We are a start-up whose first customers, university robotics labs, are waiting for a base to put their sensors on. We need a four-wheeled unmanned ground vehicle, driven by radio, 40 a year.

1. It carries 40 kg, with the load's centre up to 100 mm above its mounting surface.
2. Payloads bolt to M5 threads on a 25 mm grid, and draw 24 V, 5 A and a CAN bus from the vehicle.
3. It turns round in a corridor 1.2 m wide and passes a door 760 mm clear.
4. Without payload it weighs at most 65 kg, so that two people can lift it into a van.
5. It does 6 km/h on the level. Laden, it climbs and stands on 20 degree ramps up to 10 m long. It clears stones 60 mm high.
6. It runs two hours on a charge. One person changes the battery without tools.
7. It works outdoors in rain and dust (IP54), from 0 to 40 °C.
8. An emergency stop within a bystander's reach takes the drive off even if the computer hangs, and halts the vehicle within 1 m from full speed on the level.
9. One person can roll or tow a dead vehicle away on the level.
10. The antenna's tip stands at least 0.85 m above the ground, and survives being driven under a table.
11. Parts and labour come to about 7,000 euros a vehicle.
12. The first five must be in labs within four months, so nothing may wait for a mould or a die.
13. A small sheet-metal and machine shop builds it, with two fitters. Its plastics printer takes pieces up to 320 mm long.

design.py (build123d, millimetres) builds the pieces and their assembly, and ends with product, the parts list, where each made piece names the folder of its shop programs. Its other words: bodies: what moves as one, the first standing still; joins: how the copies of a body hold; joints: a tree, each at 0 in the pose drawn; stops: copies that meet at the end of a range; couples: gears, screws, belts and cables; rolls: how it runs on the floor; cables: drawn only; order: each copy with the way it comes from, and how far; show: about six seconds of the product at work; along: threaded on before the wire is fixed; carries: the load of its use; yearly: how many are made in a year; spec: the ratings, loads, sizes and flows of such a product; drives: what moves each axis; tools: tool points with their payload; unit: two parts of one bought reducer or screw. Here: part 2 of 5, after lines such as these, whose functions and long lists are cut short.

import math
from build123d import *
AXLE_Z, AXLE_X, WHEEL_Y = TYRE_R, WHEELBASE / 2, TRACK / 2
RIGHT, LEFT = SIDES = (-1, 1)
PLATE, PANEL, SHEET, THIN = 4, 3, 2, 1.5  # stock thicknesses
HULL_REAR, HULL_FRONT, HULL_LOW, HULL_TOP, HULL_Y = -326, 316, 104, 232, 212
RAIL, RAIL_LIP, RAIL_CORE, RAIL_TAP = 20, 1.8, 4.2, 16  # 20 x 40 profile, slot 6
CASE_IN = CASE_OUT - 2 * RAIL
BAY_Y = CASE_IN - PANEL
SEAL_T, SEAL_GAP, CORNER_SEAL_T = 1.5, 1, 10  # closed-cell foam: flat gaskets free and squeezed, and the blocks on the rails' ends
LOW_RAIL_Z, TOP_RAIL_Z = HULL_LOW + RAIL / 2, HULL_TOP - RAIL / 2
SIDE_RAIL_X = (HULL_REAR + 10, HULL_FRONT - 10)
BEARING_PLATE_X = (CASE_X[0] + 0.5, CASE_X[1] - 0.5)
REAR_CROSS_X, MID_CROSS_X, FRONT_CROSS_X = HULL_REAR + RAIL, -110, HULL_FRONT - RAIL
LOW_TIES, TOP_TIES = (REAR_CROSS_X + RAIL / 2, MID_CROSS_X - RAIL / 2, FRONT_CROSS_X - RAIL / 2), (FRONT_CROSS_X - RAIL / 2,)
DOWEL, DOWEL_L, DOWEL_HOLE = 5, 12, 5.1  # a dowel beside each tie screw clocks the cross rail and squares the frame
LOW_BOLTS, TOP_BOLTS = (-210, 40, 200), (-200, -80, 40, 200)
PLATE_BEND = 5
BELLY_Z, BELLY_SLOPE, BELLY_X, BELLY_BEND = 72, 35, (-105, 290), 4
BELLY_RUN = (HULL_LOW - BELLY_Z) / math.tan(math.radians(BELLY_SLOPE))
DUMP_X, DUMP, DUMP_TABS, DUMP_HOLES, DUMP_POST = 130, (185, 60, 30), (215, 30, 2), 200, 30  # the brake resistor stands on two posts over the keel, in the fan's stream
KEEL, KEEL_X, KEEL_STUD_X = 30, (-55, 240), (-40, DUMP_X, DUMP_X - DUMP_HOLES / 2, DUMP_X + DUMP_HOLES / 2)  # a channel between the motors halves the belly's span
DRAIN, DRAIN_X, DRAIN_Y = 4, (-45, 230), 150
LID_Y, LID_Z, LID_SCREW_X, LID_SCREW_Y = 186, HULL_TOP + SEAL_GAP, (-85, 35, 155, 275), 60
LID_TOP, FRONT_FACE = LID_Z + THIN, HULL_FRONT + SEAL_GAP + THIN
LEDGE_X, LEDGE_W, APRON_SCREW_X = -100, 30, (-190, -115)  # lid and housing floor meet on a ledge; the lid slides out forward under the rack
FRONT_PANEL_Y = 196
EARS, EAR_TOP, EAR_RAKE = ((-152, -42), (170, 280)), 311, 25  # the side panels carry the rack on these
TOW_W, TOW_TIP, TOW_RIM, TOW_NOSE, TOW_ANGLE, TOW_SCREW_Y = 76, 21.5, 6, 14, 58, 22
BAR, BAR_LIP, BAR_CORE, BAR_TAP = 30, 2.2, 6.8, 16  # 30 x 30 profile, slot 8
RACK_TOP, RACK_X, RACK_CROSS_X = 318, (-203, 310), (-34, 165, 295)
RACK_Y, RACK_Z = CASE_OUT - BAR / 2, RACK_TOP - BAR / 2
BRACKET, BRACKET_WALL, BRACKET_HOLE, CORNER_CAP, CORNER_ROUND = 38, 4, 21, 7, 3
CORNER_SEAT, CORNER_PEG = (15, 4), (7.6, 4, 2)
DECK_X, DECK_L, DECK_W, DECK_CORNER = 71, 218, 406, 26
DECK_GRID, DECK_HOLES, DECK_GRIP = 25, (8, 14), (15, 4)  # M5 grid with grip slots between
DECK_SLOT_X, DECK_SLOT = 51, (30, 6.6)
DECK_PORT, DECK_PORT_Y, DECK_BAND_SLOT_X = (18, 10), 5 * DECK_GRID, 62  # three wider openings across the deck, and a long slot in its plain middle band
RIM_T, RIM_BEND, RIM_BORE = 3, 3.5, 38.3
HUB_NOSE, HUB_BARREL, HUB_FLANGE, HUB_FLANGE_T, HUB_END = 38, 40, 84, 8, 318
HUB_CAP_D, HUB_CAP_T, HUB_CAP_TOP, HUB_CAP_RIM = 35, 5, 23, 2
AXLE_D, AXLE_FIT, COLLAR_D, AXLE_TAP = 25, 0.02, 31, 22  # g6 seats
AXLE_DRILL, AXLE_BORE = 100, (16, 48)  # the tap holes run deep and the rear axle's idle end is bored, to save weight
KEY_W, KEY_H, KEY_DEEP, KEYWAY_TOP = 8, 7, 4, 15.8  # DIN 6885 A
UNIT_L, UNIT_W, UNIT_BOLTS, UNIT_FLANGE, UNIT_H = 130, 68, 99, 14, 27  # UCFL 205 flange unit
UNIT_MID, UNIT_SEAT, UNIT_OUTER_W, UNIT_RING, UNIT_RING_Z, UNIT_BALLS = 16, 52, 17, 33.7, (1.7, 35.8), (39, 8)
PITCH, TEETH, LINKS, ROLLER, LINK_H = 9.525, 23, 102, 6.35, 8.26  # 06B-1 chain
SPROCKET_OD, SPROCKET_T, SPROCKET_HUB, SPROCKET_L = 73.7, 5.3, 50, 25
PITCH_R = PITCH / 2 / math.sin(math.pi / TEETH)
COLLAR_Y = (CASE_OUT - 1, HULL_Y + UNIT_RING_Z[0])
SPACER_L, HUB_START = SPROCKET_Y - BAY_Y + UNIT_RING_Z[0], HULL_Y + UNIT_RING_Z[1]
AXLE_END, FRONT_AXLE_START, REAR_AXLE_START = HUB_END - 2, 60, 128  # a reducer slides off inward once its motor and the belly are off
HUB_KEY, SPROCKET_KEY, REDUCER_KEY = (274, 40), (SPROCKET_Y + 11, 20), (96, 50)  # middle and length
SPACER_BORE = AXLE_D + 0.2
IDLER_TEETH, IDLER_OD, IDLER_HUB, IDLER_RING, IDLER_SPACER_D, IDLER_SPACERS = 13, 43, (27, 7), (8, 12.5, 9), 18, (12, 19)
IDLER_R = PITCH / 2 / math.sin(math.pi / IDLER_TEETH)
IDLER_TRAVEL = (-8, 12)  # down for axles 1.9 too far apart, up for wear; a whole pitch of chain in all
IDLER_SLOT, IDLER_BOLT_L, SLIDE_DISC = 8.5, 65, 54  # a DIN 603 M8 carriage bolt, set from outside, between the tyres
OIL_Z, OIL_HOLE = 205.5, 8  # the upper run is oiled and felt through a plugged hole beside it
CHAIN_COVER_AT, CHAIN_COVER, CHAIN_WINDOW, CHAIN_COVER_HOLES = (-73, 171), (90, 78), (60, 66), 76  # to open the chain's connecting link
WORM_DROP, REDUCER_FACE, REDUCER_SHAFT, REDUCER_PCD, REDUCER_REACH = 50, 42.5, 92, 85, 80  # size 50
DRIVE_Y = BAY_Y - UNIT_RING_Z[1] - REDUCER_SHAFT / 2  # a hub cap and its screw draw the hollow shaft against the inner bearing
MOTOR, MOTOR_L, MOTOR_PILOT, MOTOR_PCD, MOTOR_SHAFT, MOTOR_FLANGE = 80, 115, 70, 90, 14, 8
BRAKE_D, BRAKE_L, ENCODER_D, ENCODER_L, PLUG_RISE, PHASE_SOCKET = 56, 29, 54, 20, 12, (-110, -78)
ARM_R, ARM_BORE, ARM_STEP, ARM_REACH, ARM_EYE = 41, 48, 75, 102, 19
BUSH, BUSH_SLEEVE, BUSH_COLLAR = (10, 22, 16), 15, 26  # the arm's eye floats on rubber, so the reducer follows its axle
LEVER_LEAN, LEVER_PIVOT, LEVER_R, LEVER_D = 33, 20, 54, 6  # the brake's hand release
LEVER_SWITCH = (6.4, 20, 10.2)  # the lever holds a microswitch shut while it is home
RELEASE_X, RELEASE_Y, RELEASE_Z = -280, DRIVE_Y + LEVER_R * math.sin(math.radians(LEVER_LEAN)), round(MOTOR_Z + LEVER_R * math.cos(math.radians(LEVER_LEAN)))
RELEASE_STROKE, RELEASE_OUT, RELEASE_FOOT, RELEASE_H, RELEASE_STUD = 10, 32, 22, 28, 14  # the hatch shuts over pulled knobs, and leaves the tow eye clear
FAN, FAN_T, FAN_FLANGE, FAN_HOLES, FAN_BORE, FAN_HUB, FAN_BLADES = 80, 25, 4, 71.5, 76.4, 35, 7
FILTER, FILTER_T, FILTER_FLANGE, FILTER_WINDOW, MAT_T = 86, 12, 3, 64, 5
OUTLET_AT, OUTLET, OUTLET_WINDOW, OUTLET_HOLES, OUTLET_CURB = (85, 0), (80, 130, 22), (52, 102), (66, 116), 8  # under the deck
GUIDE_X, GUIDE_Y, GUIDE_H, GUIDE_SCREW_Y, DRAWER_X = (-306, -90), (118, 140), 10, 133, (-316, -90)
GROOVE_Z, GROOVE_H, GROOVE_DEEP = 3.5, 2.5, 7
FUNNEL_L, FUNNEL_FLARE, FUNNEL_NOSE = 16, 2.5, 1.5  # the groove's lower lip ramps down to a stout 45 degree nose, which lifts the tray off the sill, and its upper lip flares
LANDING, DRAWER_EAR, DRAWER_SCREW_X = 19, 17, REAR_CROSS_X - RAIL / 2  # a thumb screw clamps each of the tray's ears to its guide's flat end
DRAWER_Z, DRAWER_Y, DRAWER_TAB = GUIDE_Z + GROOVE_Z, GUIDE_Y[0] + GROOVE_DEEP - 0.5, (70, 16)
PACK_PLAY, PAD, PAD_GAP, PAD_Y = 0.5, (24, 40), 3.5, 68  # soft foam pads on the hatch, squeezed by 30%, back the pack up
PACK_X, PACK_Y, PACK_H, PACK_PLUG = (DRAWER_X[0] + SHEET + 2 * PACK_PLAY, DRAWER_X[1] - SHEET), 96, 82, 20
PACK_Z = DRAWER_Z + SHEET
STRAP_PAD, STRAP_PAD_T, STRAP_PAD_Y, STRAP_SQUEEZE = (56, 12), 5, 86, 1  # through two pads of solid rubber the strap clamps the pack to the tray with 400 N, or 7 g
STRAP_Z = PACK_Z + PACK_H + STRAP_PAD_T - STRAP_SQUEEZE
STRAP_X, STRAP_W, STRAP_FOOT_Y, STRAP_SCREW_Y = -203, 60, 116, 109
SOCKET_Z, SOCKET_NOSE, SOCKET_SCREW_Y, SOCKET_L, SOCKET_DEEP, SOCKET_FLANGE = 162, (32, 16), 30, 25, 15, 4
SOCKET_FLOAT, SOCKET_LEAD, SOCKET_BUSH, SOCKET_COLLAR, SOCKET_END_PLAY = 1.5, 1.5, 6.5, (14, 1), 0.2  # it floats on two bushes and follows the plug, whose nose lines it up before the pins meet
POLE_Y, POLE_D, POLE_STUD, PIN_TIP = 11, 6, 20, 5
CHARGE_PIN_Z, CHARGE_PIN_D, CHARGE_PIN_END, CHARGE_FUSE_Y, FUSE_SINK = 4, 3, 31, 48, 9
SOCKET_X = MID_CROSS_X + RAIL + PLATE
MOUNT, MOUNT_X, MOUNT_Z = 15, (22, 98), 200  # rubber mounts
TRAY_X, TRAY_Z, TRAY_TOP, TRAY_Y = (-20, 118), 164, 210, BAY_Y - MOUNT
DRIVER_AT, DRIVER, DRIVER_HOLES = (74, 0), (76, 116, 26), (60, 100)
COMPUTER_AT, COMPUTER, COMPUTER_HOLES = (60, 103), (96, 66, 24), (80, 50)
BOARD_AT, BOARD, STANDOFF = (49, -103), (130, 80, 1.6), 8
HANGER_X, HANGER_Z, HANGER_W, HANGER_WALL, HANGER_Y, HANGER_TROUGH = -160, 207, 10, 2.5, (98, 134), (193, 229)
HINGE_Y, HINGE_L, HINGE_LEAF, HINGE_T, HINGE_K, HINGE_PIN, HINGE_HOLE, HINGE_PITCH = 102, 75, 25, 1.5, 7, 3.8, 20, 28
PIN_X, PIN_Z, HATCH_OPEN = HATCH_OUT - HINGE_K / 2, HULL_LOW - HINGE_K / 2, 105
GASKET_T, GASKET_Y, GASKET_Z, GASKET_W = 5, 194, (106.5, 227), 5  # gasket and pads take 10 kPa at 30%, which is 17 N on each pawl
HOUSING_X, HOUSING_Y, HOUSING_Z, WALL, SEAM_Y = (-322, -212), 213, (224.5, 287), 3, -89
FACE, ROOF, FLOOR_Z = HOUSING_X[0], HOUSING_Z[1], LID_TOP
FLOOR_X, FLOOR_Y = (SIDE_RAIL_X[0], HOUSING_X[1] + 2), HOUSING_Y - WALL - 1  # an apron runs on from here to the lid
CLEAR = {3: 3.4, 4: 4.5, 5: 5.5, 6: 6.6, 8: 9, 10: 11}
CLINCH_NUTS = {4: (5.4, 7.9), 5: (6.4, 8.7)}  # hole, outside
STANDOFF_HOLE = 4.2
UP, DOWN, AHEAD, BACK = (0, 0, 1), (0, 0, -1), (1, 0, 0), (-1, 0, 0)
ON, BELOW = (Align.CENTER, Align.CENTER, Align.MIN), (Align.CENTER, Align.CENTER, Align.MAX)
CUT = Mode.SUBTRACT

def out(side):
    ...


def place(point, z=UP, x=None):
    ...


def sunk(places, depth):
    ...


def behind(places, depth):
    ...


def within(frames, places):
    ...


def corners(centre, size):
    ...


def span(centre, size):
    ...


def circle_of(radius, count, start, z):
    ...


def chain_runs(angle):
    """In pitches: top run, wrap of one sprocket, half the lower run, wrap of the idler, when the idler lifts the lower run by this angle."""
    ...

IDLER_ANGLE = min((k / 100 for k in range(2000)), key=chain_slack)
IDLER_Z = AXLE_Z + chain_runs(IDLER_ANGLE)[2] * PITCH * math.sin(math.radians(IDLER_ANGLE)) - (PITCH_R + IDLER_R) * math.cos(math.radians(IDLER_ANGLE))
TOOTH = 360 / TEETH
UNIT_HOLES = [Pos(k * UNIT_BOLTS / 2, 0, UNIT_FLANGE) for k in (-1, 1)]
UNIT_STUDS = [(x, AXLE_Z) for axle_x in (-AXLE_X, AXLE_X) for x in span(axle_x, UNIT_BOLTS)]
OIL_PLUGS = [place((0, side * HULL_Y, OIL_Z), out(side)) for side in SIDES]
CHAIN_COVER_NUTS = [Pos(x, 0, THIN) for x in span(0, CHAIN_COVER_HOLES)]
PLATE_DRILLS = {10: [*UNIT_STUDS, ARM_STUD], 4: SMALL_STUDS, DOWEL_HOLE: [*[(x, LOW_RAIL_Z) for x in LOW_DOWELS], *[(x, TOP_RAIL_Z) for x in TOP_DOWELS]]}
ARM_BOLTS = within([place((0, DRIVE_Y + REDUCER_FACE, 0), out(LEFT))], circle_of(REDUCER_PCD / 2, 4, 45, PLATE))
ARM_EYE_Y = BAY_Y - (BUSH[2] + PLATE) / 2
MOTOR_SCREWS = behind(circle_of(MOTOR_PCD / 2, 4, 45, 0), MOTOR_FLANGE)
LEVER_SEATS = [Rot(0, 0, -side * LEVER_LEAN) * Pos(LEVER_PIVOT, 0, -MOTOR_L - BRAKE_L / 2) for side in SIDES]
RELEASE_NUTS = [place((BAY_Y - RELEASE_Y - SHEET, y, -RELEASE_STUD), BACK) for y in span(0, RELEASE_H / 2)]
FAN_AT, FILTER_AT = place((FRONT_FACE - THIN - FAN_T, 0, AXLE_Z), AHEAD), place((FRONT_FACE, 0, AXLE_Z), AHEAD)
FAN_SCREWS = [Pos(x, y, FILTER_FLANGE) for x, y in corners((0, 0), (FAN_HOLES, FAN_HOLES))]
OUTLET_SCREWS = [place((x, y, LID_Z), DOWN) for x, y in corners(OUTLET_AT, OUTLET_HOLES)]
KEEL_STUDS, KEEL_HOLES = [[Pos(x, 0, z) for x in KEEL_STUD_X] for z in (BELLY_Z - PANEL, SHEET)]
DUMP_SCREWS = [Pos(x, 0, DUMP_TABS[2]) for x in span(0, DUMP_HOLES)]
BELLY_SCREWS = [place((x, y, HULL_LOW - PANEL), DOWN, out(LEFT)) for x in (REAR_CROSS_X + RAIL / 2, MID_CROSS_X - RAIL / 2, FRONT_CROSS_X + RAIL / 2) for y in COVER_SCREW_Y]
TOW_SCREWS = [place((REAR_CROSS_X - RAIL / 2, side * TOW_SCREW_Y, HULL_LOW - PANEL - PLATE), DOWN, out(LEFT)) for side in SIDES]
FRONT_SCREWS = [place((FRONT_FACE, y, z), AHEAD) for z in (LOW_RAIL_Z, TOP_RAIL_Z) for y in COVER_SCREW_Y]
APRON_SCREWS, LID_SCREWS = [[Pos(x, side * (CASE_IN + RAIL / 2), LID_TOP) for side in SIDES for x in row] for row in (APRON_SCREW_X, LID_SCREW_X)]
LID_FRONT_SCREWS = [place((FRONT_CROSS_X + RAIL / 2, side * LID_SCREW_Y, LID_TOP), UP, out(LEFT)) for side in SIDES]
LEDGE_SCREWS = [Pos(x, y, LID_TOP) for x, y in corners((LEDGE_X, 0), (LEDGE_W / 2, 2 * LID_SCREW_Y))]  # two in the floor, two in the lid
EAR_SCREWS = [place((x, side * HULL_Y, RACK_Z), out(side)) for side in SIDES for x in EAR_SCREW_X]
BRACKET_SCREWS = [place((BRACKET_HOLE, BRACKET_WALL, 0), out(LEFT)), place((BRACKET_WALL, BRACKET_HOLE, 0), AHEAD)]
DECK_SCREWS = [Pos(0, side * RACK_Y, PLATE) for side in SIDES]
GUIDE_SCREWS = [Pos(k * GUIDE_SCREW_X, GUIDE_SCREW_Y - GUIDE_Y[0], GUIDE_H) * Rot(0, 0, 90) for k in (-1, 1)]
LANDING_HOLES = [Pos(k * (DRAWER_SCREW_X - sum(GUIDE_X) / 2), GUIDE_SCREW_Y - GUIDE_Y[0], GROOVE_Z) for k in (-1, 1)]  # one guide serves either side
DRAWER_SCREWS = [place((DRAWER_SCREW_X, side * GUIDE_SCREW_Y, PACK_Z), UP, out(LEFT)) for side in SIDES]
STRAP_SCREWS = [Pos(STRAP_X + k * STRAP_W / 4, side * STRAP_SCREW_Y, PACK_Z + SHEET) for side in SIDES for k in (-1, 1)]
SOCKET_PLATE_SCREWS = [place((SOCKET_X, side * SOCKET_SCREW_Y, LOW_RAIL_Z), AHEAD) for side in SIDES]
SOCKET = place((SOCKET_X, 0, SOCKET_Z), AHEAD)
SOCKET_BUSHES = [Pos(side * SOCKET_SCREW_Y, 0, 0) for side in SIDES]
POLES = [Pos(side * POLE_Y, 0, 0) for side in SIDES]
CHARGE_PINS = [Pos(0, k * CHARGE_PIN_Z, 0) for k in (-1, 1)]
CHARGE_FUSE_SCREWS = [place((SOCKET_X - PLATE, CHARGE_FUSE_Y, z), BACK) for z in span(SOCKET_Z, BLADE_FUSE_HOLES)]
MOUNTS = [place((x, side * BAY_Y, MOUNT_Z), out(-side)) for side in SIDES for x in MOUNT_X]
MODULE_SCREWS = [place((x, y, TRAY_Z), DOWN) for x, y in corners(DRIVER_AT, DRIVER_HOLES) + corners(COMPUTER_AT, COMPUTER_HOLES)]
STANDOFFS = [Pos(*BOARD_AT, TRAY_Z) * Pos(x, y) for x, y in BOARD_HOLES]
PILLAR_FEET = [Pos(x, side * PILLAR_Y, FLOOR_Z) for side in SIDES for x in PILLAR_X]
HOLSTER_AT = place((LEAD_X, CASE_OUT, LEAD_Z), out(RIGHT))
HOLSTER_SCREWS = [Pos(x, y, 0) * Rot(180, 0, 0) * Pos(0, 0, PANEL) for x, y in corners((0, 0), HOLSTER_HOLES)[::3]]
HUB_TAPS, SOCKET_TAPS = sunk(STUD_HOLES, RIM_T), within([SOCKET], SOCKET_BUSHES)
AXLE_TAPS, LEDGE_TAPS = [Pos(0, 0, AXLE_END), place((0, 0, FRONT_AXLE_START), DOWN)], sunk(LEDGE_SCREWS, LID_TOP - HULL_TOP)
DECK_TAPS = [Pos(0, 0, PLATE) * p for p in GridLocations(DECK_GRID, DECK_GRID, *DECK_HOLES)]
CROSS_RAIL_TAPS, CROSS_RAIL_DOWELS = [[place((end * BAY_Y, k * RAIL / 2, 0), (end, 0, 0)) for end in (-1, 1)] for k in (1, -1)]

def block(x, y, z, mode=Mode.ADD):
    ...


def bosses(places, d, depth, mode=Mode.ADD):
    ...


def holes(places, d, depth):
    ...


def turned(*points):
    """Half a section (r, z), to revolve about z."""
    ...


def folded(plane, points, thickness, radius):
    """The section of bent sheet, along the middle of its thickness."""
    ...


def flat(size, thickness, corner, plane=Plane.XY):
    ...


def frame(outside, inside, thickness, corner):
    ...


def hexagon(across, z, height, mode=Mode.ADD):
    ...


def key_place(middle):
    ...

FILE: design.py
def hub_section():
    """(r, z) from the inboard face to the nose; z = 0 is the face that carries the rim."""
    start, end, barrel, flange, nose = HUB_START - WHEEL_Y + RIM_T, HUB_END - WHEEL_Y + RIM_T, HUB_BARREL / 2, HUB_FLANGE / 2, HUB_NOSE / 2
    return [(barrel - 1, start), (barrel, start + 1), (barrel, -HUB_FLANGE_T), (flange - 0.5, -HUB_FLANGE_T), (flange, 0.5 - HUB_FLANGE_T),
            (flange, -0.5), (flange - 0.5, 0), (nose, 0), (nose, end - 1), (nose - 1, end)]


def make_hub():
    section, bore = hub_section(), AXLE_D / 2
    start, end = section[0][1], section[-1][1]
    with BuildPart() as hub:
        revolve(turned(*section, (bore + 0.5, end), (bore, end - 0.5), (bore, start + 0.5), (bore + 0.5, start)), Axis.Z)
        block((0, KEYWAY_TOP), span(0, KEY_W), (start, end), CUT)
        holes(HUB_TAPS, 8, HUB_FLANGE_T)  # M8
    return hub.part


def make_hub_cap():
    with BuildPart() as cap:
        revolve(turned((0, 0), (HUB_CAP_D / 2, 0), (HUB_CAP_D / 2, HUB_CAP_RIM), (HUB_CAP_TOP / 2, HUB_CAP_T), (0, HUB_CAP_T)), Axis.Z)
        Hole(CLEAR[10] / 2)
    return cap.part


# ==== Axles, bearings and chains
def axle_section(start, stock=0):
    seat, collar = (AXLE_D - AXLE_FIT) / 2, COLLAR_D / 2
    return [(seat - 1, start), (seat + stock, start + 1 + stock), (seat + stock, COLLAR_Y[0]), (collar, COLLAR_Y[0]), (collar, COLLAR_Y[1]),
            (seat + stock, COLLAR_Y[1]), (seat + stock, AXLE_END - 1 - stock), (seat - 1, AXLE_END)]


def make_axle_tap():
    with BuildPart() as tap:  # M10
        revolve(turned((0, 0), (5, 0), (5, -AXLE_TAP), (4.25, -AXLE_TAP), (4.25, -AXLE_DRILL), (0, -AXLE_DRILL - 1.5)), Axis.Z)
    return tap.part


def axle(start, keys, tapped_ends):
    with BuildPart() as shaft:
        revolve(turned((0, start), *axle_section(start), (0, AXLE_END)), Axis.Z)
        with Locations(*tapped_ends):
            add(make_axle_tap(), mode=CUT)
        for middle, length in keys:
            with BuildSketch(Plane(key_place(middle))):
                SlotOverall(length, KEY_W)
            extrude(amount=KEY_H, mode=CUT)
    return shaft.part


def make_front_axle():
    return axle(FRONT_AXLE_START, (REDUCER_KEY, SPROCKET_KEY, HUB_KEY), AXLE_TAPS)


def make_rear_axle():
    r, end = AXLE_BORE[0] / 2, REAR_AXLE_START + AXLE_BORE[1]
    with BuildPart() as shaft:
        add(axle(REAR_AXLE_START, (SPROCKET_KEY, HUB_KEY), AXLE_TAPS[:1]))
        revolve(turned((0, REAR_AXLE_START), (r + 0.5, REAR_AXLE_START), (r, REAR_AXLE_START + 0.5), (r, end), (0, end + r * math.tan(math.radians(20)))), Axis.Z, mode=CUT)
    return shaft.part


def make_axle_spacer():
    with BuildPart() as spacer:
        Cylinder(COLLAR_D / 2, SPACER_L, align=ON)
        Hole(SPACER_BORE / 2)
    return spacer.part


def make_bearing_housing():
    with BuildPart() as housing:
        with BuildSketch():
            Circle(UNIT_W / 2)
            with Locations(*[(k * UNIT_BOLTS / 2, 0) for k in (-1, 1)]):
                Circle((UNIT_L - UNIT_BOLTS) / 2)
            make_hull()
        extrude(amount=UNIT_FLANGE)
        with Locations((0, 0, UNIT_FLANGE)):
            Cone(UNIT_W / 2 - 2, 0.46 * UNIT_W, UNIT_H - UNIT_FLANGE, align=ON)
        bosses([Rot(0, 0, 90) * place((UNIT_W / 2 + 5, 0, UNIT_H - 6), AHEAD)], 6, 10)  # grease nipple
        with Locations((0, 0, UNIT_MID)):
            Sphere(UNIT_SEAT / 2, mode=CUT)
        Cylinder(0.4 * UNIT_W, UNIT_MID - UNIT_OUTER_W / 2, align=ON, mode=CUT)
        holes(UNIT_HOLES, CLEAR[10], UNIT_FLANGE)
    return housing.part


def make_bearing_outer_ring():
    with BuildPart() as ring:
        with Locations((0, 0, UNIT_MID)):
            Sphere(UNIT_SEAT / 2 - 0.03)
            Cylinder(UNIT_SEAT, UNIT_OUTER_W, mode=Mode.INTERSECT)
        Hole(UNIT_RING / 2 + 0.05)
        with Locations((0, 0, UNIT_MID)):
            Torus(UNIT_BALLS[0] / 2, UNIT_BALLS[1] / 2 - 0.05)  # the row of balls
    return ring.part


def make_bearing_inner_ring():
    with BuildPart() as ring:
        with Locations((0, 0, UNIT_RING_Z[0])):
            Cylinder(UNIT_RING / 2, UNIT_RING_Z[1] - UNIT_RING_Z[0], align=ON)
        Hole(AXLE_D / 2)
        with Locations((0, 0, UNIT_MID)):
            Torus(UNIT_BALLS[0] / 2, UNIT_BALLS[1] / 2, mode=CUT)  # raceway
        holes([Rot(0, 0, turn) * place((UNIT_RING / 2, 0, UNIT_RING_Z[1] - 4), AHEAD) for turn in (120, 240)], 5, 1.5)  # its two grub screws
    return ring.part


def make_v_ring():
    bore = UNIT_RING / 2 - 0.5  # as moulded: it is stretched on, and its lip presses
    with BuildPart() as seal:
        revolve(turned((bore, 2), (bore + 3.5, -0.6), (bore + 5, -0.6), (bore + 2, 3), (bore + 4.5, 3), (bore + 3.5, 7), (bore, 7)), Axis.Z)
    return seal.part


def tooth_gaps(teeth, pitch_r, tip):
    seat = 0.505 * ROLLER
    with BuildSketch() as gap:
        with BuildLine():
            flank = (pitch_r - seat * math.cos(math.radians(60)), seat * math.sin(math.radians(60)))
            ThreePointArc(flank, (pitch_r - seat, 0), (flank[0], -flank[1]))
            Polyline((flank[0], -flank[1]), (tip, -4.7), (tip + 1, 0), (tip, 4.7), flank)
        make_face()
    with BuildSketch() as gaps:
        with PolarLocations(0, teeth):
            add(gap.sketch)
    return gaps.sketch


def make_sprocket():
    tip = SPROCKET_OD / 2
    with BuildPart() as sprocket:
        revolve(turned((AXLE_D / 2, 0), (tip - 4, 0), (tip, 1.2), (tip, SPROCKET_T - 1.2), (tip - 4, SPROCKET_T), (SPROCKET_HUB / 2, SPROCKET_T),
                       (SPROCKET_HUB / 2, SPROCKET_L), (AXLE_D / 2, SPROCKET_L)), Axis.Z)
        extrude(tooth_gaps(TEETH, PITCH_R, tip), SPROCKET_T, UP, mode=CUT)
        block((0, KEYWAY_TOP), span(0, KEY_W), (0, SPROCKET_L), CUT)
        holes([place((SPROCKET_HUB / 2, 0, SPROCKET_L / 2), AHEAD)], 6, SPROCKET_HUB / 2)  # M6, on the key
    return sprocket.part


def chain_pins():
    """From the top of the front sprocket, backward, round the rear sprocket and over the idler."""
    top, wrap, rise, over = chain_runs(IDLER_ANGLE)
    a = IDLER_ANGLE

    def round_(x, z, radius, angle):
        return Vector(x, z) + Vector(radius, 0).rotate(Axis.Z, angle)

    pins = []
    for s in range(LINKS):
        if s < top:
            pins.append(Vector(AXLE_X - s * PITCH, PITCH_R))
        elif (s := s - top) < wrap:
            pins.append(round_(-AXLE_X, 0, PITCH_R, 90 + s * TOOTH))
        elif (s := s - wrap) < rise:
            pins.append(round_(-AXLE_X, 0, PITCH_R, 270 + a) + round_(0, 0, s * PITCH, a))
        elif (s := s - rise) < over:
            pins.append(round_(0, IDLER_Z - AXLE_Z, IDLER_R, 90 + a - 2 * a * s / over))
        elif (s := s - over) < rise:
            pins.append(round_(0, IDLER_Z - AXLE_Z, IDLER_R, 90 - a) + round_(0, 0, s * PITCH, -a))
        else:
            pins.append(round_(AXLE_X, 0, PITCH_R, 270 - a + (s - rise) * TOOTH))
    return pins


def make_chain():
    pins = chain_pins()
    links = [Location((p + q) / 2, (0, 0, math.degrees(math.atan2(q.Y - p.Y, q.X - p.X)))) for p, q in zip(pins, pins[1:] + pins[:1])]
    with BuildPart() as chain:
        for first, inside, thickness in ((0, 2.86, 1.4), (1, 4.26, 1.1)):  # inner and outer plates
            with BuildSketch(Plane.XY.offset(inside), Plane.XY.offset(-inside - thickness)):
                with Locations(*links[first::2]):
                    SlotCenterToCenter(PITCH, LINK_H - 0.1 * first)
            extrude(amount=thickness)
        with Locations(*pins):
            Cylinder(ROLLER / 2 - 0.15, 2 * 2.86)
    return chain.part


def make_idler():
    with BuildPart() as idler:
        Cylinder(IDLER_OD / 2, SPROCKET_T)
        chamfer(idler.edges().filter_by(GeomType.CIRCLE), 1.2)
        extrude(tooth_gaps(IDLER_TEETH, IDLER_R, IDLER_OD / 2), amount=SPROCKET_T, both=True, mode=CUT)
        Cylinder(IDLER_HUB[0] / 2, IDLER_HUB[1])
        Hole(IDLER_RING[1] / 2 + 0.05)
    return idler.part


def make_slide_disc():
    """It covers the idler's slot wherever the bolt stands."""
    with BuildPart() as disc:
        Cylinder(SLIDE_DISC / 2, PANEL, align=ON)
        Box(IDLER_SLOT, IDLER_SLOT, PANEL, align=ON, mode=CUT)
    return disc.part


# ==== Reducers and motors. The reducer's origin lies on the axle, the motor's in its flange, with the shaft along z.
WORM_AT = place((-REDUCER_REACH, 0, -WORM_DROP), AHEAD)
REDUCER_TAPS = within([place((0, side * REDUCER_FACE, 0), out(side)) for side in SIDES], circle_of(REDUCER_PCD / 2, 4, 45, 0))
FLANGE_TAPS = within([WORM_AT], behind(circle_of(MOTOR_PCD / 2, 4, 45, 0), 0))


def make_reducer_case():
    with BuildPart() as case:
        flat((120, 144), 70, 8, Plane.XZ.offset(-35).shift_origin((0, 35, -12)))
        for z in range(-78, -50, 8):  # cooling grooves beside the worm
            for side in SIDES:
                block((-48, 48), (side * 31, side * 35), span(z, 4), CUT)
        bosses([place((0, REDUCER_FACE, 0), out(LEFT))], 102, 2 * REDUCER_FACE)
        flat((MOTOR, MOTOR), 12, 10, Plane(WORM_AT))
        bosses(sunk([WORM_AT], -22), 62, 12)
        holes([place((0, 24, 0), out(LEFT))], 96, 48)  # the oil room
        holes([place((0, REDUCER_FACE, 0), out(LEFT))], 40.1, 2 * REDUCER_FACE)
        holes(sunk([WORM_AT], -120), 40, 80)
        holes(sunk([WORM_AT], -134), 25.1, 134)
        holes(sunk([WORM_AT], -3.5), MOTOR_PILOT, 3.5)
        holes(REDUCER_TAPS, 8, 15)
        holes(FLANGE_TAPS, 6, 12)
    return case.part


def make_reducer_wheel():
    half, bore = REDUCER_SHAFT / 2, AXLE_D / 2
    with BuildPart() as wheel:
        revolve(turned((bore, -half), (20, -half), (20, -23.9), (26, -23.9), (26, -9), (40.5, -9), (37.8, -3), (37.8, 3), (40.5, 9), (26, 9), (26, 23.9),
                       (20, 23.9), (20, half), (bore, half)), Axis.Z)
        block((0, KEYWAY_TOP), span(0, KEY_W), (-half, half), CUT)
    return wheel.part


def make_reducer_worm():
    with BuildPart() as worm:
        revolve(turned((MOTOR_SHAFT / 2, 4), (12.5, 4), (12.5, 40.1), (15, 40.1), (15, 44), (9, 46), (9, 60), (11.5, 62), (11.5, 98), (9, 100), (9, 114),
                       (15, 116), (15, 119.9), (12.5, 119.9), (12.5, 133), (0, 133), (0, 34), (MOTOR_SHAFT / 2, 34)), Axis.Z)
        block((0, 9.3), span(0, 5), (4, 34), CUT)
    return worm.part


def make_motor_stator():
    with BuildPart() as stator:
        flat((MOTOR, MOTOR), -MOTOR_L, 10)
        with BuildSketch(Plane.XY.offset(-MOTOR_FLANGE)):  # a channel at each corner, for the screws
            with PolarLocations(MOTOR_PCD / 2 + 4, 4, 45):
                Rectangle(21, 40)
        extrude(amount=-MOTOR_L, mode=CUT)
        Cylinder(MOTOR_PILOT / 2 - 0.02, 3, align=ON)
        block((MOTOR / 2, MOTOR / 2 + 15), span(0, 26), PHASE_SOCKET)  # socket of the phase leads
        holes([Pos(0, 0, -14)], 44, MOTOR_L - 28)
        Hole(MOTOR_SHAFT / 2 + 0.05)
        holes(MOTOR_SCREWS, CLEAR[6], MOTOR_FLANGE)
    return stator.part


def make_motor_rotor():
    shaft, disc, tail = MOTOR_SHAFT / 2 - 0.01, -MOTOR_L - 0.2, -MOTOR_L - BRAKE_L
    with BuildPart() as rotor:  # shaft, magnets, brake disc and code wheel
        revolve(turned((0, 30), (shaft - 1, 30), (shaft, 29), (shaft, -14.1), (10, -14.1), (10, -22), (21.5, -22), (21.5, 22 - MOTOR_L), (10, 22 - MOTOR_L),
                       (10, 14.1 - MOTOR_L), (shaft, 14.1 - MOTOR_L), (shaft, disc), (20, disc), (20, disc - 5.5), (5, disc - 5.5), (5, tail - 6), (18, tail - 6),
                       (18, tail - 8), (0, tail - 8)), Axis.Z)
        block((0, 9), span(0, 5), (7, 27))  # key 5 x 5
    return rotor.part


def round_plug(r, z, d):
    """A keyed M8 or M12 socket on a round case, with the coupling nut of its plug."""
    top = [place((r + PLUG_RISE, 0, z), AHEAD)]
    bosses(top, d, PLUG_RISE + 2)
    bosses(sunk(top, 2), d + 3, PLUG_RISE / 2)


def make_motor_brake():
    with BuildPart() as brake:
        bosses([Pos(0, 0, -MOTOR_L)], BRAKE_D, BRAKE_L)
        holes([Pos(0, 0, -MOTOR_L)], 44, 5.9)
        holes([Pos(0, 0, -MOTOR_L)], 12, BRAKE_L)
        round_plug(BRAKE_D / 2, -MOTOR_L - BRAKE_L + 10, 8)
        with Locations(*LEVER_SEATS):  # the hand release fits on either side
            with Locations((3, 0, 0)):
                Box(16, LEVER_D + 0.2, 13, mode=CUT)
            Cylinder(1.55, LEVER_D + 6.2, rotation=(90, 0, 0), mode=CUT)
    return brake.part


def make_brake_lever():
    """Its pivot lies along y."""
    reach = LEVER_R - LEVER_PIVOT + LEVER_D / 2
    with BuildPart() as lever:
        bosses([place((reach, 0, 0), AHEAD)], LEVER_D, reach + LEVER_D / 2)
        Cylinder(1.5, LEVER_D + 6, rotation=(90, 0, 0))
    return lever.part


def make_release_switch():
    """It lies on the brake's case, between motor and lever; the origin is the lever's."""
    (thick, long, high), seat, motor = LEVER_SWITCH, BRAKE_D / 2 - LEVER_PIVOT, BRAKE_L / 2
    with BuildPart() as switch:
        block((seat, seat + thick), span(0, long), (motor - high, motor))
        bosses([Pos(seat + thick / 2, 0, motor)], 3, motor - LEVER_D / 2)  # plunger, pressed in
    return switch.part


def make_release_bracket():
    """The knob's axis is z; x points to the bearing plate."""
    foot = BAY_Y - RELEASE_Y - SHEET / 2
    with BuildPart() as bracket:
        extrude(folded(Plane.XZ, [(-12, -SHEET / 2), (foot, -SHEET / 2), (foot, -RELEASE_FOOT)], SHEET, SHEET), amount=RELEASE_H / 2, both=True)
        holes([Pos(0, 0, 0)], 10.3, SHEET)
        holes(RELEASE_NUTS, CLEAR[4], SHEET)
    return bracket.part


def make_release_body():
    with BuildPart() as body:
        hexagon(14, 0, 10)
        bosses([Pos(0, 0, 0)], 10, 10)  # M10 x 1
        Hole(3.05)
    return body.part


def make_release_knob():
    collar = -10 - RELEASE_STROKE
    with BuildPart() as knob:
        revolve(turned((0, collar - 2), (4, collar - 2), (4, collar), (3, collar), (3, 10), (6, 10), (6, RELEASE_OUT - 10), (11, RELEASE_OUT - 7), (11, RELEASE_OUT - 2), (9, RELEASE_OUT),
                       (0, RELEASE_OUT)), Axis.Z)
    return knob.part


def make_motor_encoder():
    with BuildPart() as encoder:
        bosses([Pos(0, 0, -MOTOR_L - BRAKE_L)], ENCODER_D, ENCODER_L)
        fillet(encoder.edges().group_by(Axis.Z)[0], 3)
        holes([Pos(0, 0, -MOTOR_L - BRAKE_L)], 40, 11)
        round_plug(ENCODER_D / 2, -MOTOR_L - BRAKE_L - ENCODER_L / 2, 12)
    return encoder.part


def make_torque_arm():
    face, eye, step = DRIVE_Y + REDUCER_FACE + PLATE / 2, ARM_EYE_Y + PLATE / 2, ARM_STEP - PLATE / 2
    with BuildPart() as arm:
        extrude(folded(Plane.XY, [(-ARM_R, face), (step, face), (step, eye), (ARM_REACH + ARM_EYE, eye)], PLATE, PLATE_BEND), amount=ARM_R, both=True)
        with BuildSketch(Plane.XZ) as outline:
            neck, root, end = ARM_STEP + PLATE_BEND + 3, ARM_STEP - PLATE - PLATE_BEND - 3, ARM_REACH + ARM_EYE
            half = [(-ARM_R, ARM_R), (ARM_R, ARM_R), (root, ARM_R - 10), (neck, ARM_R - 10), (end, ARM_EYE - 5)]
            Polygon(*[(x, -z) for x, z in half], *half[::-1], align=None)
            fillet([v for v in outline.vertices() if not 0 < v.X < end - 1], 8)
            Circle(ARM_BORE / 2, mode=CUT)
            with Locations((ARM_REACH, 0)):
                Circle(BUSH[1] / 2, mode=CUT)
        extrude(amount=-BAY_Y, mode=Mode.INTERSECT)
        holes(ARM_BOLTS, CLEAR[8], PLATE)
    return arm.part


def make_arm_bush():
    """z = 0 lies on the bearing plate; the collar stops on the arm."""
    (bore, outside, length), sleeve, seat = BUSH, BUSH_SLEEVE / 2, BAY_Y - ARM_EYE_Y
    with BuildPart() as bush:
        revolve(turned((bore / 2 + 0.05, 0), (sleeve, 0), (sleeve, 2), (outside / 2, 2), (outside / 2, seat), (BUSH_COLLAR / 2, seat), (BUSH_COLLAR / 2, length - 4), (sleeve, length - 4),
                       (sleeve, length), (bore / 2 + 0.05, length)), Axis.Z)
    return bush.part


# ==== Cooling. The fan blows along -z.
def make_fan_frame():
    with BuildPart() as fan:
        for z in (0, FAN_T - FAN_FLANGE):
            flat((FAN, FAN), FAN_FLANGE, 3.5, Plane.XY.offset(z))
        Cylinder(FAN / 2 - 0.2, FAN_T, align=ON)
        Hole(FAN_BORE / 2)
        Cylinder(FAN_HUB / 2, 3, align=ON)
        with PolarLocations(0, 2, angular_range=180):
            Box(FAN - 2, 4, 3, align=ON)  # struts
        holes(sunk(FAN_SCREWS, FILTER_FLANGE - FAN_T), 4.3, FAN_T)
    return fan.part

def make_fan_rotor():
    low, high = 3.4, FAN_T - 0.5
    with BuildPart() as rotor:
        with PolarLocations(FAN_BORE / 4 + 3, FAN_BLADES):
            with Locations((0, 0, (low + high) / 2)):
                Box(FAN_BORE / 2 - 8, 1.2, 20, rotation=(40, 0, 0))  # flat blades
        bosses([Pos(0, 0, high)], FAN_BORE - 2, high - low, Mode.INTERSECT)
        bosses([Pos(0, 0, high)], FAN_HUB, high - low)
    return rotor.part


def make_fan_filter():
    with BuildPart() as guard:
        flat((FILTER, FILTER), FILTER_T, 5)
        Box(FILTER_WINDOW, FILTER_WINDOW, FILTER_T, align=ON, mode=CUT)
        with Locations((0, 0, FILTER_T - 3.2)):
            with GridLocations(0, 8, 1, 8):
                Box(FILTER_WINDOW + 2, 1.2, 7, rotation=(40, 0, 0))  # louvres that shed rain
        holes(FAN_SCREWS, CLEAR[4], FILTER_FLANGE)
        holes(sunk(FAN_SCREWS, -FILTER_T), 8.5, FILTER_T)
    return guard.part


def make_mat(size):
    with BuildPart() as mat:
        Box(*size, MAT_T, align=ON)
    return mat.part


def make_air_outlet():
    (length, width, high), eave = OUTLET, 4
    with BuildPart() as outlet:
        flat((length, width), high - 2, 4)
        flat((length + 2 * eave, width + 2 * eave), 2, 4 + eave, Plane.XY.offset(high - 2))
        Box(*OUTLET_WINDOW, high - 2, align=ON, mode=CUT)
        with Locations((0, 0, OUTLET_CURB)):  # the air leaves between curb and roof
            Box(length, OUTLET_WINDOW[1], high - 2 - OUTLET_CURB, align=ON, mode=CUT)
            Box(OUTLET_WINDOW[0], width, high - 2 - OUTLET_CURB, align=ON, mode=CUT)
        holes(underside(corners((0, 0), OUTLET_HOLES)), 4, 8)
    return outlet.part


# ==== Profiles
RAIL_SLOT = ((3.1, 0), (3.1, RAIL_LIP), (5.5, RAIL_LIP), (5.5, 3.5), (2.9, 6.1))  # half a slot: across, deep
BAR_SLOT = ((4.1, 0), (4.1, BAR_LIP), (8.25, BAR_LIP), (8.25, 4.7), (4, 9))
RAIL_VOID = ((3, 8.2), (3, 6), (6.1, 2.9))  # a quarter


def slots(half, faces):
    with BuildSketch() as slot:
        with Locations(*faces):
            Polygon(*half, *[(-u, v) for u, v in half[::-1]], align=None)
    return slot.sketch


def rail_section():
    with BuildSketch() as section:
        RectangleRounded(2 * RAIL, RAIL, 1.5)
        add(slots(RAIL_SLOT, [Rot(0, 0, turn) * Pos(k * RAIL / 2, -RAIL / 2) for turn in (0, 180) for k in (-1, 1)] + [Rot(0, 0, turn) * Pos(0, -RAIL) for turn in (90, 270)]), mode=CUT)
        half = [*RAIL_VOID, *[(u, -v) for u, v in RAIL_VOID[::-1]]]
        Polygon(*[(-u, v) for u, v in half], *half[::-1], align=None, mode=CUT)
        with GridLocations(RAIL, 0, 2, 1):
            Circle(RAIL_CORE / 2, mode=CUT)
    return section.sketch


def bar_section():
    with BuildSketch() as section:
        RectangleRounded(BAR, BAR, 2)
        add(slots(BAR_SLOT, [Rot(0, 0, turn) * Pos(0, -BAR / 2) for turn in range(0, 360, 90)]), mode=CUT)
        Circle(BAR_CORE / 2, mode=CUT)
        with GridLocations(23, 23, 2, 2):
            Circle(2.1, mode=CUT)
    return section.sketch


def rail_holes(bolts):
    return [place((x, RAIL, 0), out(LEFT)) for x in bolts]


def side_rail(bolts):
    with BuildPart() as rail:
        extrude(Plane.YZ.offset(SIDE_RAIL_X[0]) * rail_section(), amount=SIDE_RAIL_X[1] - SIDE_RAIL_X[0], dir=AHEAD)
        holes(rail_holes(bolts), CLEAR[5], 2 * RAIL)
    return rail.part


def make_lower_rail():
    return side_rail(LOW_TIES + LOW_BOLTS)


def make_upper_rail():
    return side_rail(TOP_TIES + TOP_BOLTS)


def make_cross_rail():
    with BuildPart() as rail:
        extrude(Plane.YZ * rail_section(), amount=BAY_Y, both=True)
        holes(CROSS_RAIL_TAPS, 5, RAIL_TAP)  # M5
        holes(CROSS_RAIL_DOWELS, DOWEL, DOWEL_L)
    return rail.part


def make_rack_rail():
    with BuildPart() as rail:
        extrude(Plane.YZ * bar_section(), amount=RACK_X[1] - RACK_X[0], dir=BACK)
        holes([place((0, 0, 0), AHEAD)], 8, BAR_TAP)  # M8
    return rail.part


def make_rack_cross_rail():
    with BuildPart() as rail:
        extrude(Plane.YZ * bar_section(), amount=RACK_Y - BAR / 2, both=True)
    return rail.part


def make_corner_bracket():
    with BuildPart() as bracket:
        with BuildSketch():
            with BuildLine():
                Polyline((BRACKET_WALL, BRACKET), (0, BRACKET), (0, 0), (BRACKET, 0), (BRACKET, BRACKET_WALL))
                RadiusArc((BRACKET, BRACKET_WALL), (BRACKET_WALL, BRACKET), BRACKET + 6)
            make_face()
        extrude(amount=BAR / 2 - 0.5, both=True)
        block((BRACKET_WALL, BRACKET), (BRACKET_WALL, BRACKET), span(0, BAR - 7), CUT)
        holes(BRACKET_SCREWS, CLEAR[6], BRACKET_WALL)
    return bracket.part


def make_corner_cap():
    with BuildPart() as cap:
        flat((BAR, BAR), CORNER_CAP, CORNER_ROUND + 1)
        fillet(cap.edges().group_by(Axis.Z)[-1], CORNER_ROUND)
        with Locations((0, 0, CORNER_CAP)):
            CounterBoreHole(CLEAR[8] / 2, CORNER_SEAT[0] / 2, CORNER_SEAT[1])
        with GridLocations(0, BAR - CORNER_PEG[1], 1, 2):  # two pegs in the slots clock it
            Box(*CORNER_PEG, align=BELOW)
    return cap.part


def make_deck():
    with BuildPart() as deck:
        with BuildSketch():
            RectangleRounded(DECK_L, DECK_W, DECK_CORNER)
            columns, rows = DECK_HOLES[0] - 1, DECK_HOLES[1] - 1
            with Locations(*[Pos((i - columns // 2) * DECK_GRID, (j - rows // 2) * DECK_GRID) * Rot(0, 0, 90 * ((i + j) % 2)) for i in range(columns) for j in range(rows) if j != rows // 2]):
                SlotOverall(*DECK_GRIP, mode=CUT)
            with GridLocations(0, DECK_PORT_Y, 1, 3):
                SlotOverall(*DECK_PORT, mode=CUT)
            with Locations(*corners((0, 0), (2 * DECK_SLOT_X, 2 * RACK_Y)), (DECK_BAND_SLOT_X, 0)):
                SlotOverall(*DECK_SLOT, mode=CUT)
        extrude(amount=PLATE)
        holes(DECK_SCREWS, CLEAR[6], PLATE)
        holes(DECK_TAPS, 5, PLATE)  # M5
    return deck.part


# ==== Hull plates
def wall_openings():
    """What side panel and bearing plate share: axles, bearing studs, rail bolts and the idler's slot."""
    with BuildSketch(Plane.XZ) as openings:
        with Locations((-AXLE_X, AXLE_Z), (AXLE_X, AXLE_Z)):
            Circle(AXLE_D / 2 + 7.5)
        with Locations(*UNIT_STUDS):
            Circle(5)
        with Locations(*[(x, LOW_RAIL_Z) for x in LOW_TIES + LOW_BOLTS], *[(x, TOP_RAIL_Z) for x in TOP_TIES + TOP_BOLTS]):
            Circle(CLEAR[5] / 2)
        with Locations((0, round(IDLER_Z) + sum(IDLER_TRAVEL) / 2)):
            Rectangle(IDLER_SLOT, IDLER_TRAVEL[1] - IDLER_TRAVEL[0] + 8)
    return openings.sketch


def side_panel(holster):
    rear, front, y, lip, step = HULL_REAR + PANEL / 2, HULL_FRONT - PANEL / 2, HULL_Y - PANEL / 2, BAY_Y + 0.5, HOUSING_X[1] + 1
    (a, b), (c, d), under = *EARS, HOUSING_Z[0] - 0.5
    with BuildPart() as panel:
        extrude(folded(Plane.XY, [(rear, lip), (rear, y), (front, y), (front, lip)], PANEL, PLATE_BEND), amount=EAR_TOP, dir=UP)
        with BuildSketch(Plane.XZ) as outline:
            Polygon((HULL_REAR, HULL_LOW), (HULL_FRONT, HULL_LOW), (HULL_FRONT, HULL_TOP), (d, HULL_TOP), (d, EAR_TOP), (c, EAR_TOP), (c - EAR_RAKE, HULL_TOP),
                    (b + EAR_RAKE, HULL_TOP), (b, EAR_TOP), (a, EAR_TOP), (a, HULL_TOP), (step, HULL_TOP), (step, under), (HULL_REAR, under), align=None)
            fillet([v for v in outline.vertices() if v.Y > under + 1 and step < v.X < HULL_FRONT], 8)
        extrude(amount=-HULL_Y, mode=Mode.INTERSECT)
        extrude(wall_openings(), amount=HULL_Y, dir=out(LEFT), mode=CUT)
        holes(EAR_SCREWS[4:], CLEAR[6], PANEL)
        holes(OIL_PLUGS[1:], OIL_HOLE, PANEL)
        if holster:
            holes(within([HOLSTER_AT], HOLSTER_SCREWS), CLEAR[4], PANEL)
    return panel.part


def make_left_panel():
    return side_panel(True)


def make_right_panel():
    with BuildPart() as panel:
        add(mirror(side_panel(False), Plane.XZ, mode=Mode.PRIVATE))
    return panel.part


def belly_line(below):
    """The belly's side outline, so far under its inner face."""
    shift = below * math.tan(math.radians(BELLY_SLOPE / 2))
    return [(BELLY_X[0] - shift, HULL_LOW - below), (BELLY_X[0] + BELLY_RUN - shift, BELLY_Z - below), (BELLY_X[1] - BELLY_RUN + shift, BELLY_Z - below), (BELLY_X[1] + shift, HULL_LOW - below)]


def make_bearing_plate():
    (rear, front), low, step, under = BEARING_PLATE_X, HULL_LOW + SEAL_GAP, FACE + WALL + 0.5, HOUSING_Z[0] - 0.5
    with BuildPart() as plate:
        with BuildSketch(Plane.XZ) as outline:
            Polygon((rear, low), *belly_line(-SEAL_GAP), (front, low), (front, HULL_TOP), (step, HULL_TOP), (step, under), (rear, under), align=None)
            fillet([v for v in outline.vertices() if step < v.X < front and v.Y < AXLE_Z], BELLY_BEND)
            with Locations((LEDGE_X, HULL_TOP)):
                Rectangle(LEDGE_W + 0.4, 2 * PLATE, mode=CUT)
            with Locations(*[(x, MOUNT_Z) for x in MOUNT_X], (HANGER_X, HANGER_Z)):
                Circle(CLEAR[4] / 2, mode=CUT)
            with Locations(CHAIN_COVER_AT):
                RectangleRounded(*CHAIN_WINDOW, 8, mode=CUT)
            for d, points in PLATE_DRILLS.items():
                with Locations(*points):
                    Circle(d / 2, mode=CUT)
        extrude(amount=PANEL / 2, both=True)
        extrude(wall_openings(), amount=PANEL, both=True, mode=CUT)
    return plate.part


def corner_seal(top):
    with BuildPart() as seal:
        block((0, CORNER_SEAL_T), span(0, 2 * RAIL), (HULL_LOW, top))
    return seal.part


def make_rear_corner_seal():
    return corner_seal(HOUSING_Z[0] + 0.5)


def make_front_corner_seal():
    return corner_seal(HULL_TOP)


def make_chain_cover():
    with BuildPart() as cover:
        flat(CHAIN_COVER, THIN, 6)
        holes(CHAIN_COVER_NUTS, CLEAR[4], THIN)
    return cover.part


def make_belly():
    z = HULL_LOW - PANEL / 2
    with BuildPart() as belly:
        extrude(folded(Plane.XZ, [(HULL_REAR, z), *belly_line(PANEL / 2), (HULL_FRONT, z)], PANEL, BELLY_BEND), amount=CASE_IN, both=True)
        for side in SIDES:  # the hinges' fixed leaves lie on the rail
            block((HULL_REAR, PIN_X + HINGE_LEAF + 2), span(side * HINGE_Y, HINGE_L + 3), span(z, PANEL), CUT)
        holes(BELLY_SCREWS + sunk(TOW_SCREWS, PLATE), CLEAR[5], PANEL)
        holes(sunk(KEEL_STUDS, -PANEL), 5, PANEL)
        holes([Pos(x, side * DRAIN_Y, BELLY_Z) for x, side in zip(DRAIN_X, SIDES)], DRAIN, PANEL)
    return belly.part


def make_belly_tape():
    (rear, front), z = BEARING_PLATE_X, HULL_LOW + SEAL_T / 2
    with BuildPart() as tape:
        extrude(folded(Plane.XZ, [(rear, z), *belly_line(-SEAL_T / 2), (front, z)], SEAL_T, BELLY_BEND), amount=PANEL / 2, both=True)
    return tape.part


def make_keel():
    with BuildPart() as keel:
        block(KEEL_X, span(0, KEEL), (0, KEEL))
        block(KEEL_X, span(0, KEEL - 2 * SHEET), (SHEET, KEEL), CUT)
        holes(KEEL_HOLES, CLEAR[5], SHEET)
    return keel.part


def make_brake_resistor():
    length, width, high = DUMP
    with BuildPart() as resistor:
        flat(DUMP_TABS[:2], DUMP_TABS[2], 3)
        Box(length, width, high, align=ON)
        with Locations((0, 0, high)):
            with GridLocations(0, 6, 1, 9):
                Box(length, 3, 2, align=BELOW, mode=CUT)  # ribs
        holes(DUMP_SCREWS, CLEAR[5], DUMP_TABS[2])
    return resistor.part


def make_front_panel():
    with BuildPart() as panel:
        flat((2 * FRONT_PANEL_Y, HULL_TOP - HULL_LOW), -THIN, 2, Plane(FILTER_AT))
        holes(FRONT_SCREWS, CLEAR[5], THIN)
        holes([FILTER_AT], FAN_BORE, THIN)
        holes(sunk(within([FILTER_AT], FAN_SCREWS), FILTER_FLANGE), CLEAR[4], THIN)
    return panel.part


def make_front_gasket():
    high = HULL_TOP - HULL_LOW
    with BuildPart() as gasket:
        frame((2 * FRONT_PANEL_Y, high), (2 * CASE_IN, high - 2 * RAIL), SEAL_T, 2)
        holes([Pos(p.position.Y, p.position.Z - AXLE_Z, SEAL_T) for p in FRONT_SCREWS], CLEAR[5], SEAL_T)
    return gasket.part


def top_sheet(front, z):
    """The outline of the housing's floor, drawn on to the front as wide as the lid."""
    half = [(FLOOR_X[0], FLOOR_Y), (FLOOR_X[1], FLOOR_Y), (FLOOR_X[1], LID_Y), (front, LID_Y)]
    with BuildSketch(Plane.XY.offset(z)) as outline:
        Polygon(*[(x, -y) for x, y in half], *half[::-1], align=None)
        fillet(outline.vertices(), 2)
    return outline.sketch


def make_hull_gasket():
    ledge, through = span(LEDGE_X, LEDGE_W), (HULL_TOP, LID_TOP)
    with BuildPart() as gasket:
        extrude(top_sheet(FRONT_FACE, HULL_TOP), amount=SEAL_T)
        for x in ((FLOOR_X[0], ledge[0]), (ledge[1], FRONT_CROSS_X)):
            block(x, (-BAY_Y, BAY_Y), through, CUT)
        holes(APRON_SCREWS + LID_SCREWS + LID_FRONT_SCREWS + LEDGE_SCREWS + PILLAR_FEET, CLEAR[5], LID_TOP - HULL_TOP)
    return gasket.part


def make_ledge():
    with BuildPart() as ledge:
        flat((LEDGE_W, 2 * CASE_IN - 0.4), -PLATE, 1, Plane((LEDGE_X, 0, HULL_TOP)))
        holes(LEDGE_TAPS, 4, PLATE)  # M4
    return ledge.part


def make_hull_lid():
    rear = LEDGE_X + 0.25
    with BuildPart() as lid:
        flat((FRONT_FACE - rear, 2 * LID_Y), THIN, 2, Plane(((rear + FRONT_FACE) / 2, 0, LID_Z)))
        with BuildSketch(Plane((*OUTLET_AT, LID_Z))):
            RectangleRounded(*OUTLET_WINDOW, 2)
        extrude(amount=THIN, mode=CUT)
        holes(LID_SCREWS + LID_FRONT_SCREWS, CLEAR[5], THIN)
        holes(LEDGE_SCREWS[2:] + OUTLET_SCREWS, CLEAR[4], THIN)
    return lid.part


def make_tow_eye():
    root, half, lean = REAR_CROSS_X - RAIL / 2 + 9, TOW_W / 2, math.radians(TOW_ANGLE)
    apex = HULL_REAR - TOW_TIP - TOW_NOSE * (1 / math.sin(lean) - 1)
    shoulder, inner = apex + half / math.tan(lean), apex + TOW_RIM / math.sin(lean)
    with BuildPart() as eye:  # a flat loop with tumbled edges
        with BuildSketch(Plane.XY.offset(HULL_LOW - PANEL - PLATE)) as outline:
            Polygon((root, -half), (root, half), (shoulder, half), (apex, 0), (shoulder, -half), align=None)
            fillet(outline.vertices().sort_by(Axis.X)[0], TOW_NOSE)
            fillet([v for v in outline.vertices() if abs(v.Y) > half - 1], 6)
            with BuildSketch(mode=CUT) as opening:
                Polygon((inner, 0), *[(HULL_REAR, side * (HULL_REAR - inner) * math.tan(lean)) for side in SIDES], align=None)
                fillet(opening.vertices().sort_by(Axis.X)[0], TOW_NOSE - TOW_RIM)
                fillet(opening.vertices().group_by(Axis.X)[-1], 2)
        extrude(amount=PLATE)
        holes(TOW_SCREWS, CLEAR[5], PLATE)
    return eye.part


# ==== Battery drawer and electronics
def funnel_section():
    """(x, z) of a guide's mouth: the foot of the nose, the tip of the flare, the groove's upper and lower lip, and the top of the nose."""
    end, top = (GUIDE_X[1] - GUIDE_X[0]) / 2, GROOVE_Z + GROOVE_H
    return [(end, 0), (end, top + FUNNEL_FLARE), (end - FUNNEL_L, top), (end - FUNNEL_L, GROOVE_Z), (end - FUNNEL_NOSE, FUNNEL_NOSE)]


def make_battery_guide():
    half = (GUIDE_X[1] - GUIDE_X[0]) / 2
    with BuildPart() as guide:
        block((-half, half), (0, GUIDE_Y[1] - GUIDE_Y[0]), (0, GUIDE_H))
        block((-half, half), (0, GROOVE_DEEP), (GROOVE_Z, GROOVE_Z + GROOVE_H), CUT)
        with BuildSketch(Plane.XZ):
            for end in (-1, 1):
                Polygon(*[(end * x, z) for x, z in funnel_section()][::end], align=None)
        extrude(amount=-GROOVE_DEEP, mode=CUT)
        block(span(0, 2 * (half + LANDING)), (GROOVE_DEEP, GUIDE_Y[1] - GUIDE_Y[0]), (0, GROOVE_Z))
        holes(GUIDE_SCREWS + LANDING_HOLES, CLEAR[5], GUIDE_H)
    return guide.part


def make_battery_tray():
    (rear, front), (tab, high), z = DRAWER_X, DRAWER_TAB, DRAWER_Z + SHEET / 2
    with BuildPart() as tray:
        with BuildSketch(Plane.XY.offset(DRAWER_Z)) as floor:
            ear = (GUIDE_X[0] - 1 - DRAWER_EAR, GUIDE_X[0] - 1)
            half = [(rear + 6, PACK_Y), (ear[0], STRAP_FOOT_Y), (ear[0], GUIDE_Y[1]), (ear[1], GUIDE_Y[1]), (ear[1], DRAWER_Y), (front - 6, DRAWER_Y)]
            Polygon(*[(x, -y) for x, y in half], *half[::-1], align=None)
            chamfer(floor.vertices().group_by(Axis.X)[-1], 4)  # lead-in for the guides
            fillet([v for v in floor.vertices() if v.X < rear + 12], 2)
            with Locations((STRAP_X, 0)):
                with GridLocations(STRAP_W + 64, 100, 2, 2):
                    RectangleRounded(64, 64, 10, mode=CUT)
        extrude(amount=SHEET)
        extrude(folded(Plane.XZ, [(rear + SHEET / 2, z + high), (rear + SHEET / 2, z), (front - SHEET / 2, z), (front - SHEET / 2, z + high)], SHEET, SHEET), amount=tab / 4, both=True)
        holes(sunk(STRAP_SCREWS, SHEET), CLINCH_NUTS[4][0], SHEET)
        holes(DRAWER_SCREWS, CLEAR[6], SHEET)
    return tray.part


def make_battery_strap():
    leg, foot, top = PACK_Y + PACK_PLAY + SHEET / 2, PACK_Z + SHEET / 2, STRAP_Z + SHEET / 2
    with BuildPart() as strap:
        extrude(folded(Plane.YZ.offset(STRAP_X), [(-STRAP_FOOT_Y, foot), (-leg, foot), (-leg, top), (leg, top), (leg, foot), (STRAP_FOOT_Y, foot)], SHEET, SHEET), amount=STRAP_W / 2, both=True)
        holes(STRAP_SCREWS, CLEAR[4], SHEET)
    return strap.part


def make_battery():
    with BuildPart() as pack:
        block(PACK_X, (-PACK_Y, PACK_Y), (PACK_Z, PACK_Z + PACK_H))
        fillet(pack.edges(), 4)
        block((PACK_X[0], PACK_X[0] + 18), span(0, 76), span(PACK_Z + PACK_H - 32, 24), CUT)  # grip, undercut for the fingers
        block((PACK_X[0] + 4, PACK_X[0] + 18), span(0, 76), span(PACK_Z + PACK_H - 14, 14), CUT)
        flat(SOCKET_NOSE, PACK_PLUG, 4, Plane(place((PACK_X[1], 0, SOCKET_Z), AHEAD)))  # keyed plug, with its lead-in
        chamfer(pack.edges().group_by(Axis.X)[-1], SOCKET_LEAD)
        for pins, d in ((POLES, POLE_D), (CHARGE_PINS, CHARGE_PIN_D)):
            holes(within([place((PACK_X[1] + PACK_PLUG, 0, SOCKET_Z), AHEAD)], pins), d, 10)
    return pack.part


def make_battery_pad():
    with BuildPart() as pad:
        flat(PAD, GASKET_T, 3)
    return pad.part


def make_strap_pad():
    with BuildPart() as pad:
        flat(STRAP_PAD, STRAP_PAD_T, 3)
    return pad.part


def make_socket_plate():
    low, high, right, left = HULL_LOW + 1, SOCKET_Z + 18, -SOCKET_SCREW_Y - 10, CHARGE_FUSE_Y + 9
    with BuildPart() as plate:
        flat((left - right, high - low), -PLATE, 4, Plane(place((SOCKET_X, (left + right) / 2, (low + high) / 2), AHEAD)))
        with BuildSketch(Plane(SOCKET)):
            RectangleRounded(*[size + 2 * SOCKET_FLOAT + 2 for size in SOCKET_NOSE], 5)
        extrude(amount=-PLATE, mode=CUT)
        holes(SOCKET_PLATE_SCREWS, CLEAR[5], PLATE)
        holes(SOCKET_TAPS, 4, PLATE)  # M4
        with Locations(*CHARGE_FUSE_SCREWS):
            CounterSinkHole(CLEAR[4] / 2, FUSE_SINK / 2, counter_sink_angle=90)
    return plate.part


def make_socket_terminal():
    with BuildPart() as terminal:  # a pin for the pack, and an M6 stud for the cable's lug
        bosses([Pos(0, 0, POLE_STUD)], POLE_D, POLE_STUD - PIN_TIP)
        block(span(0, 8), (-4, 8), span(POLE_STUD, 8))
        bosses([place((0, 23, POLE_STUD), out(LEFT))], POLE_D, 15)
    return terminal.part


def make_charge_pin():
    with BuildPart() as pin:  # its tail takes a crimped wire
        bosses([Pos(0, 0, CHARGE_PIN_END)], CHARGE_PIN_D, CHARGE_PIN_END - PIN_TIP)
        bosses([Pos(0, 0, POLE_STUD + 2)], CHARGE_PIN_D + 2, 4)
    return pin.part


def make_socket_bush():
    bore, sleeve, collar, under = CLEAR[4] / 2, SOCKET_BUSH / 2, SOCKET_COLLAR[0] / 2, SOCKET_FLANGE + SOCKET_END_PLAY
    with BuildPart() as bush:
        revolve(turned((bore, 0), (sleeve, 0), (sleeve, under), (collar, under), (collar, under + SOCKET_COLLAR[1]), (bore, under + SOCKET_COLLAR[1])), Axis.Z)
    return bush.part


def make_battery_socket():
    with BuildPart() as socket:
        flat((2 * SOCKET_SCREW_Y + 16, 26), SOCKET_FLANGE, 4)
        flat((42, 26), SOCKET_L, 3)
        with BuildSketch():
            RectangleRounded(SOCKET_NOSE[0] + 0.6, SOCKET_NOSE[1] + 0.6, 4)
        extrude(amount=SOCKET_DEEP, mode=CUT)
        chamfer(socket.faces().sort_by(Axis.Z)[0].inner_wires()[0].edges(), SOCKET_LEAD)
        with Locations(*POLES):
            add(make_socket_terminal(), mode=CUT)
        with Locations(*CHARGE_PINS):
            add(make_charge_pin(), mode=CUT)
        holes(sunk(SOCKET_BUSHES, -SOCKET_FLANGE), SOCKET_BUSH + 2 * SOCKET_FLOAT, SOCKET_FLANGE)
    return socket.part


def make_electronics_tray():
    y, z = TRAY_Y - SHEET / 2, TRAY_Z + SHEET / 2
    with BuildPart() as tray:
        extrude(folded(Plane.YZ.offset(TRAY_X[0]), [(-y, TRAY_TOP), (-y, z), (y, z), (y, TRAY_TOP)], SHEET, SHEET), amount=TRAY_X[1] - TRAY_X[0], dir=AHEAD)
        fillet(tray.edges().filter_by(Axis.Y).group_by(Axis.Z)[-1], 6)
        with BuildSketch(Plane.XY.offset(TRAY_Z)):  # air reaches each unit from below
            for at, window in ((DRIVER_AT, (40, 80)), (COMPUTER_AT, (60, 30)), (BOARD_AT, (90, 50))):
                with Locations(at):
                    RectangleRounded(*window, 8)
        extrude(amount=SHEET, mode=CUT)
        holes(sunk(MOUNTS, -MOUNT - SHEET), CLEAR[4], SHEET)
        holes(MODULE_SCREWS, CLEAR[4], SHEET)
        holes(sunk(STANDOFFS, -SHEET), STANDOFF_HOLE, SHEET)
    return tray.part
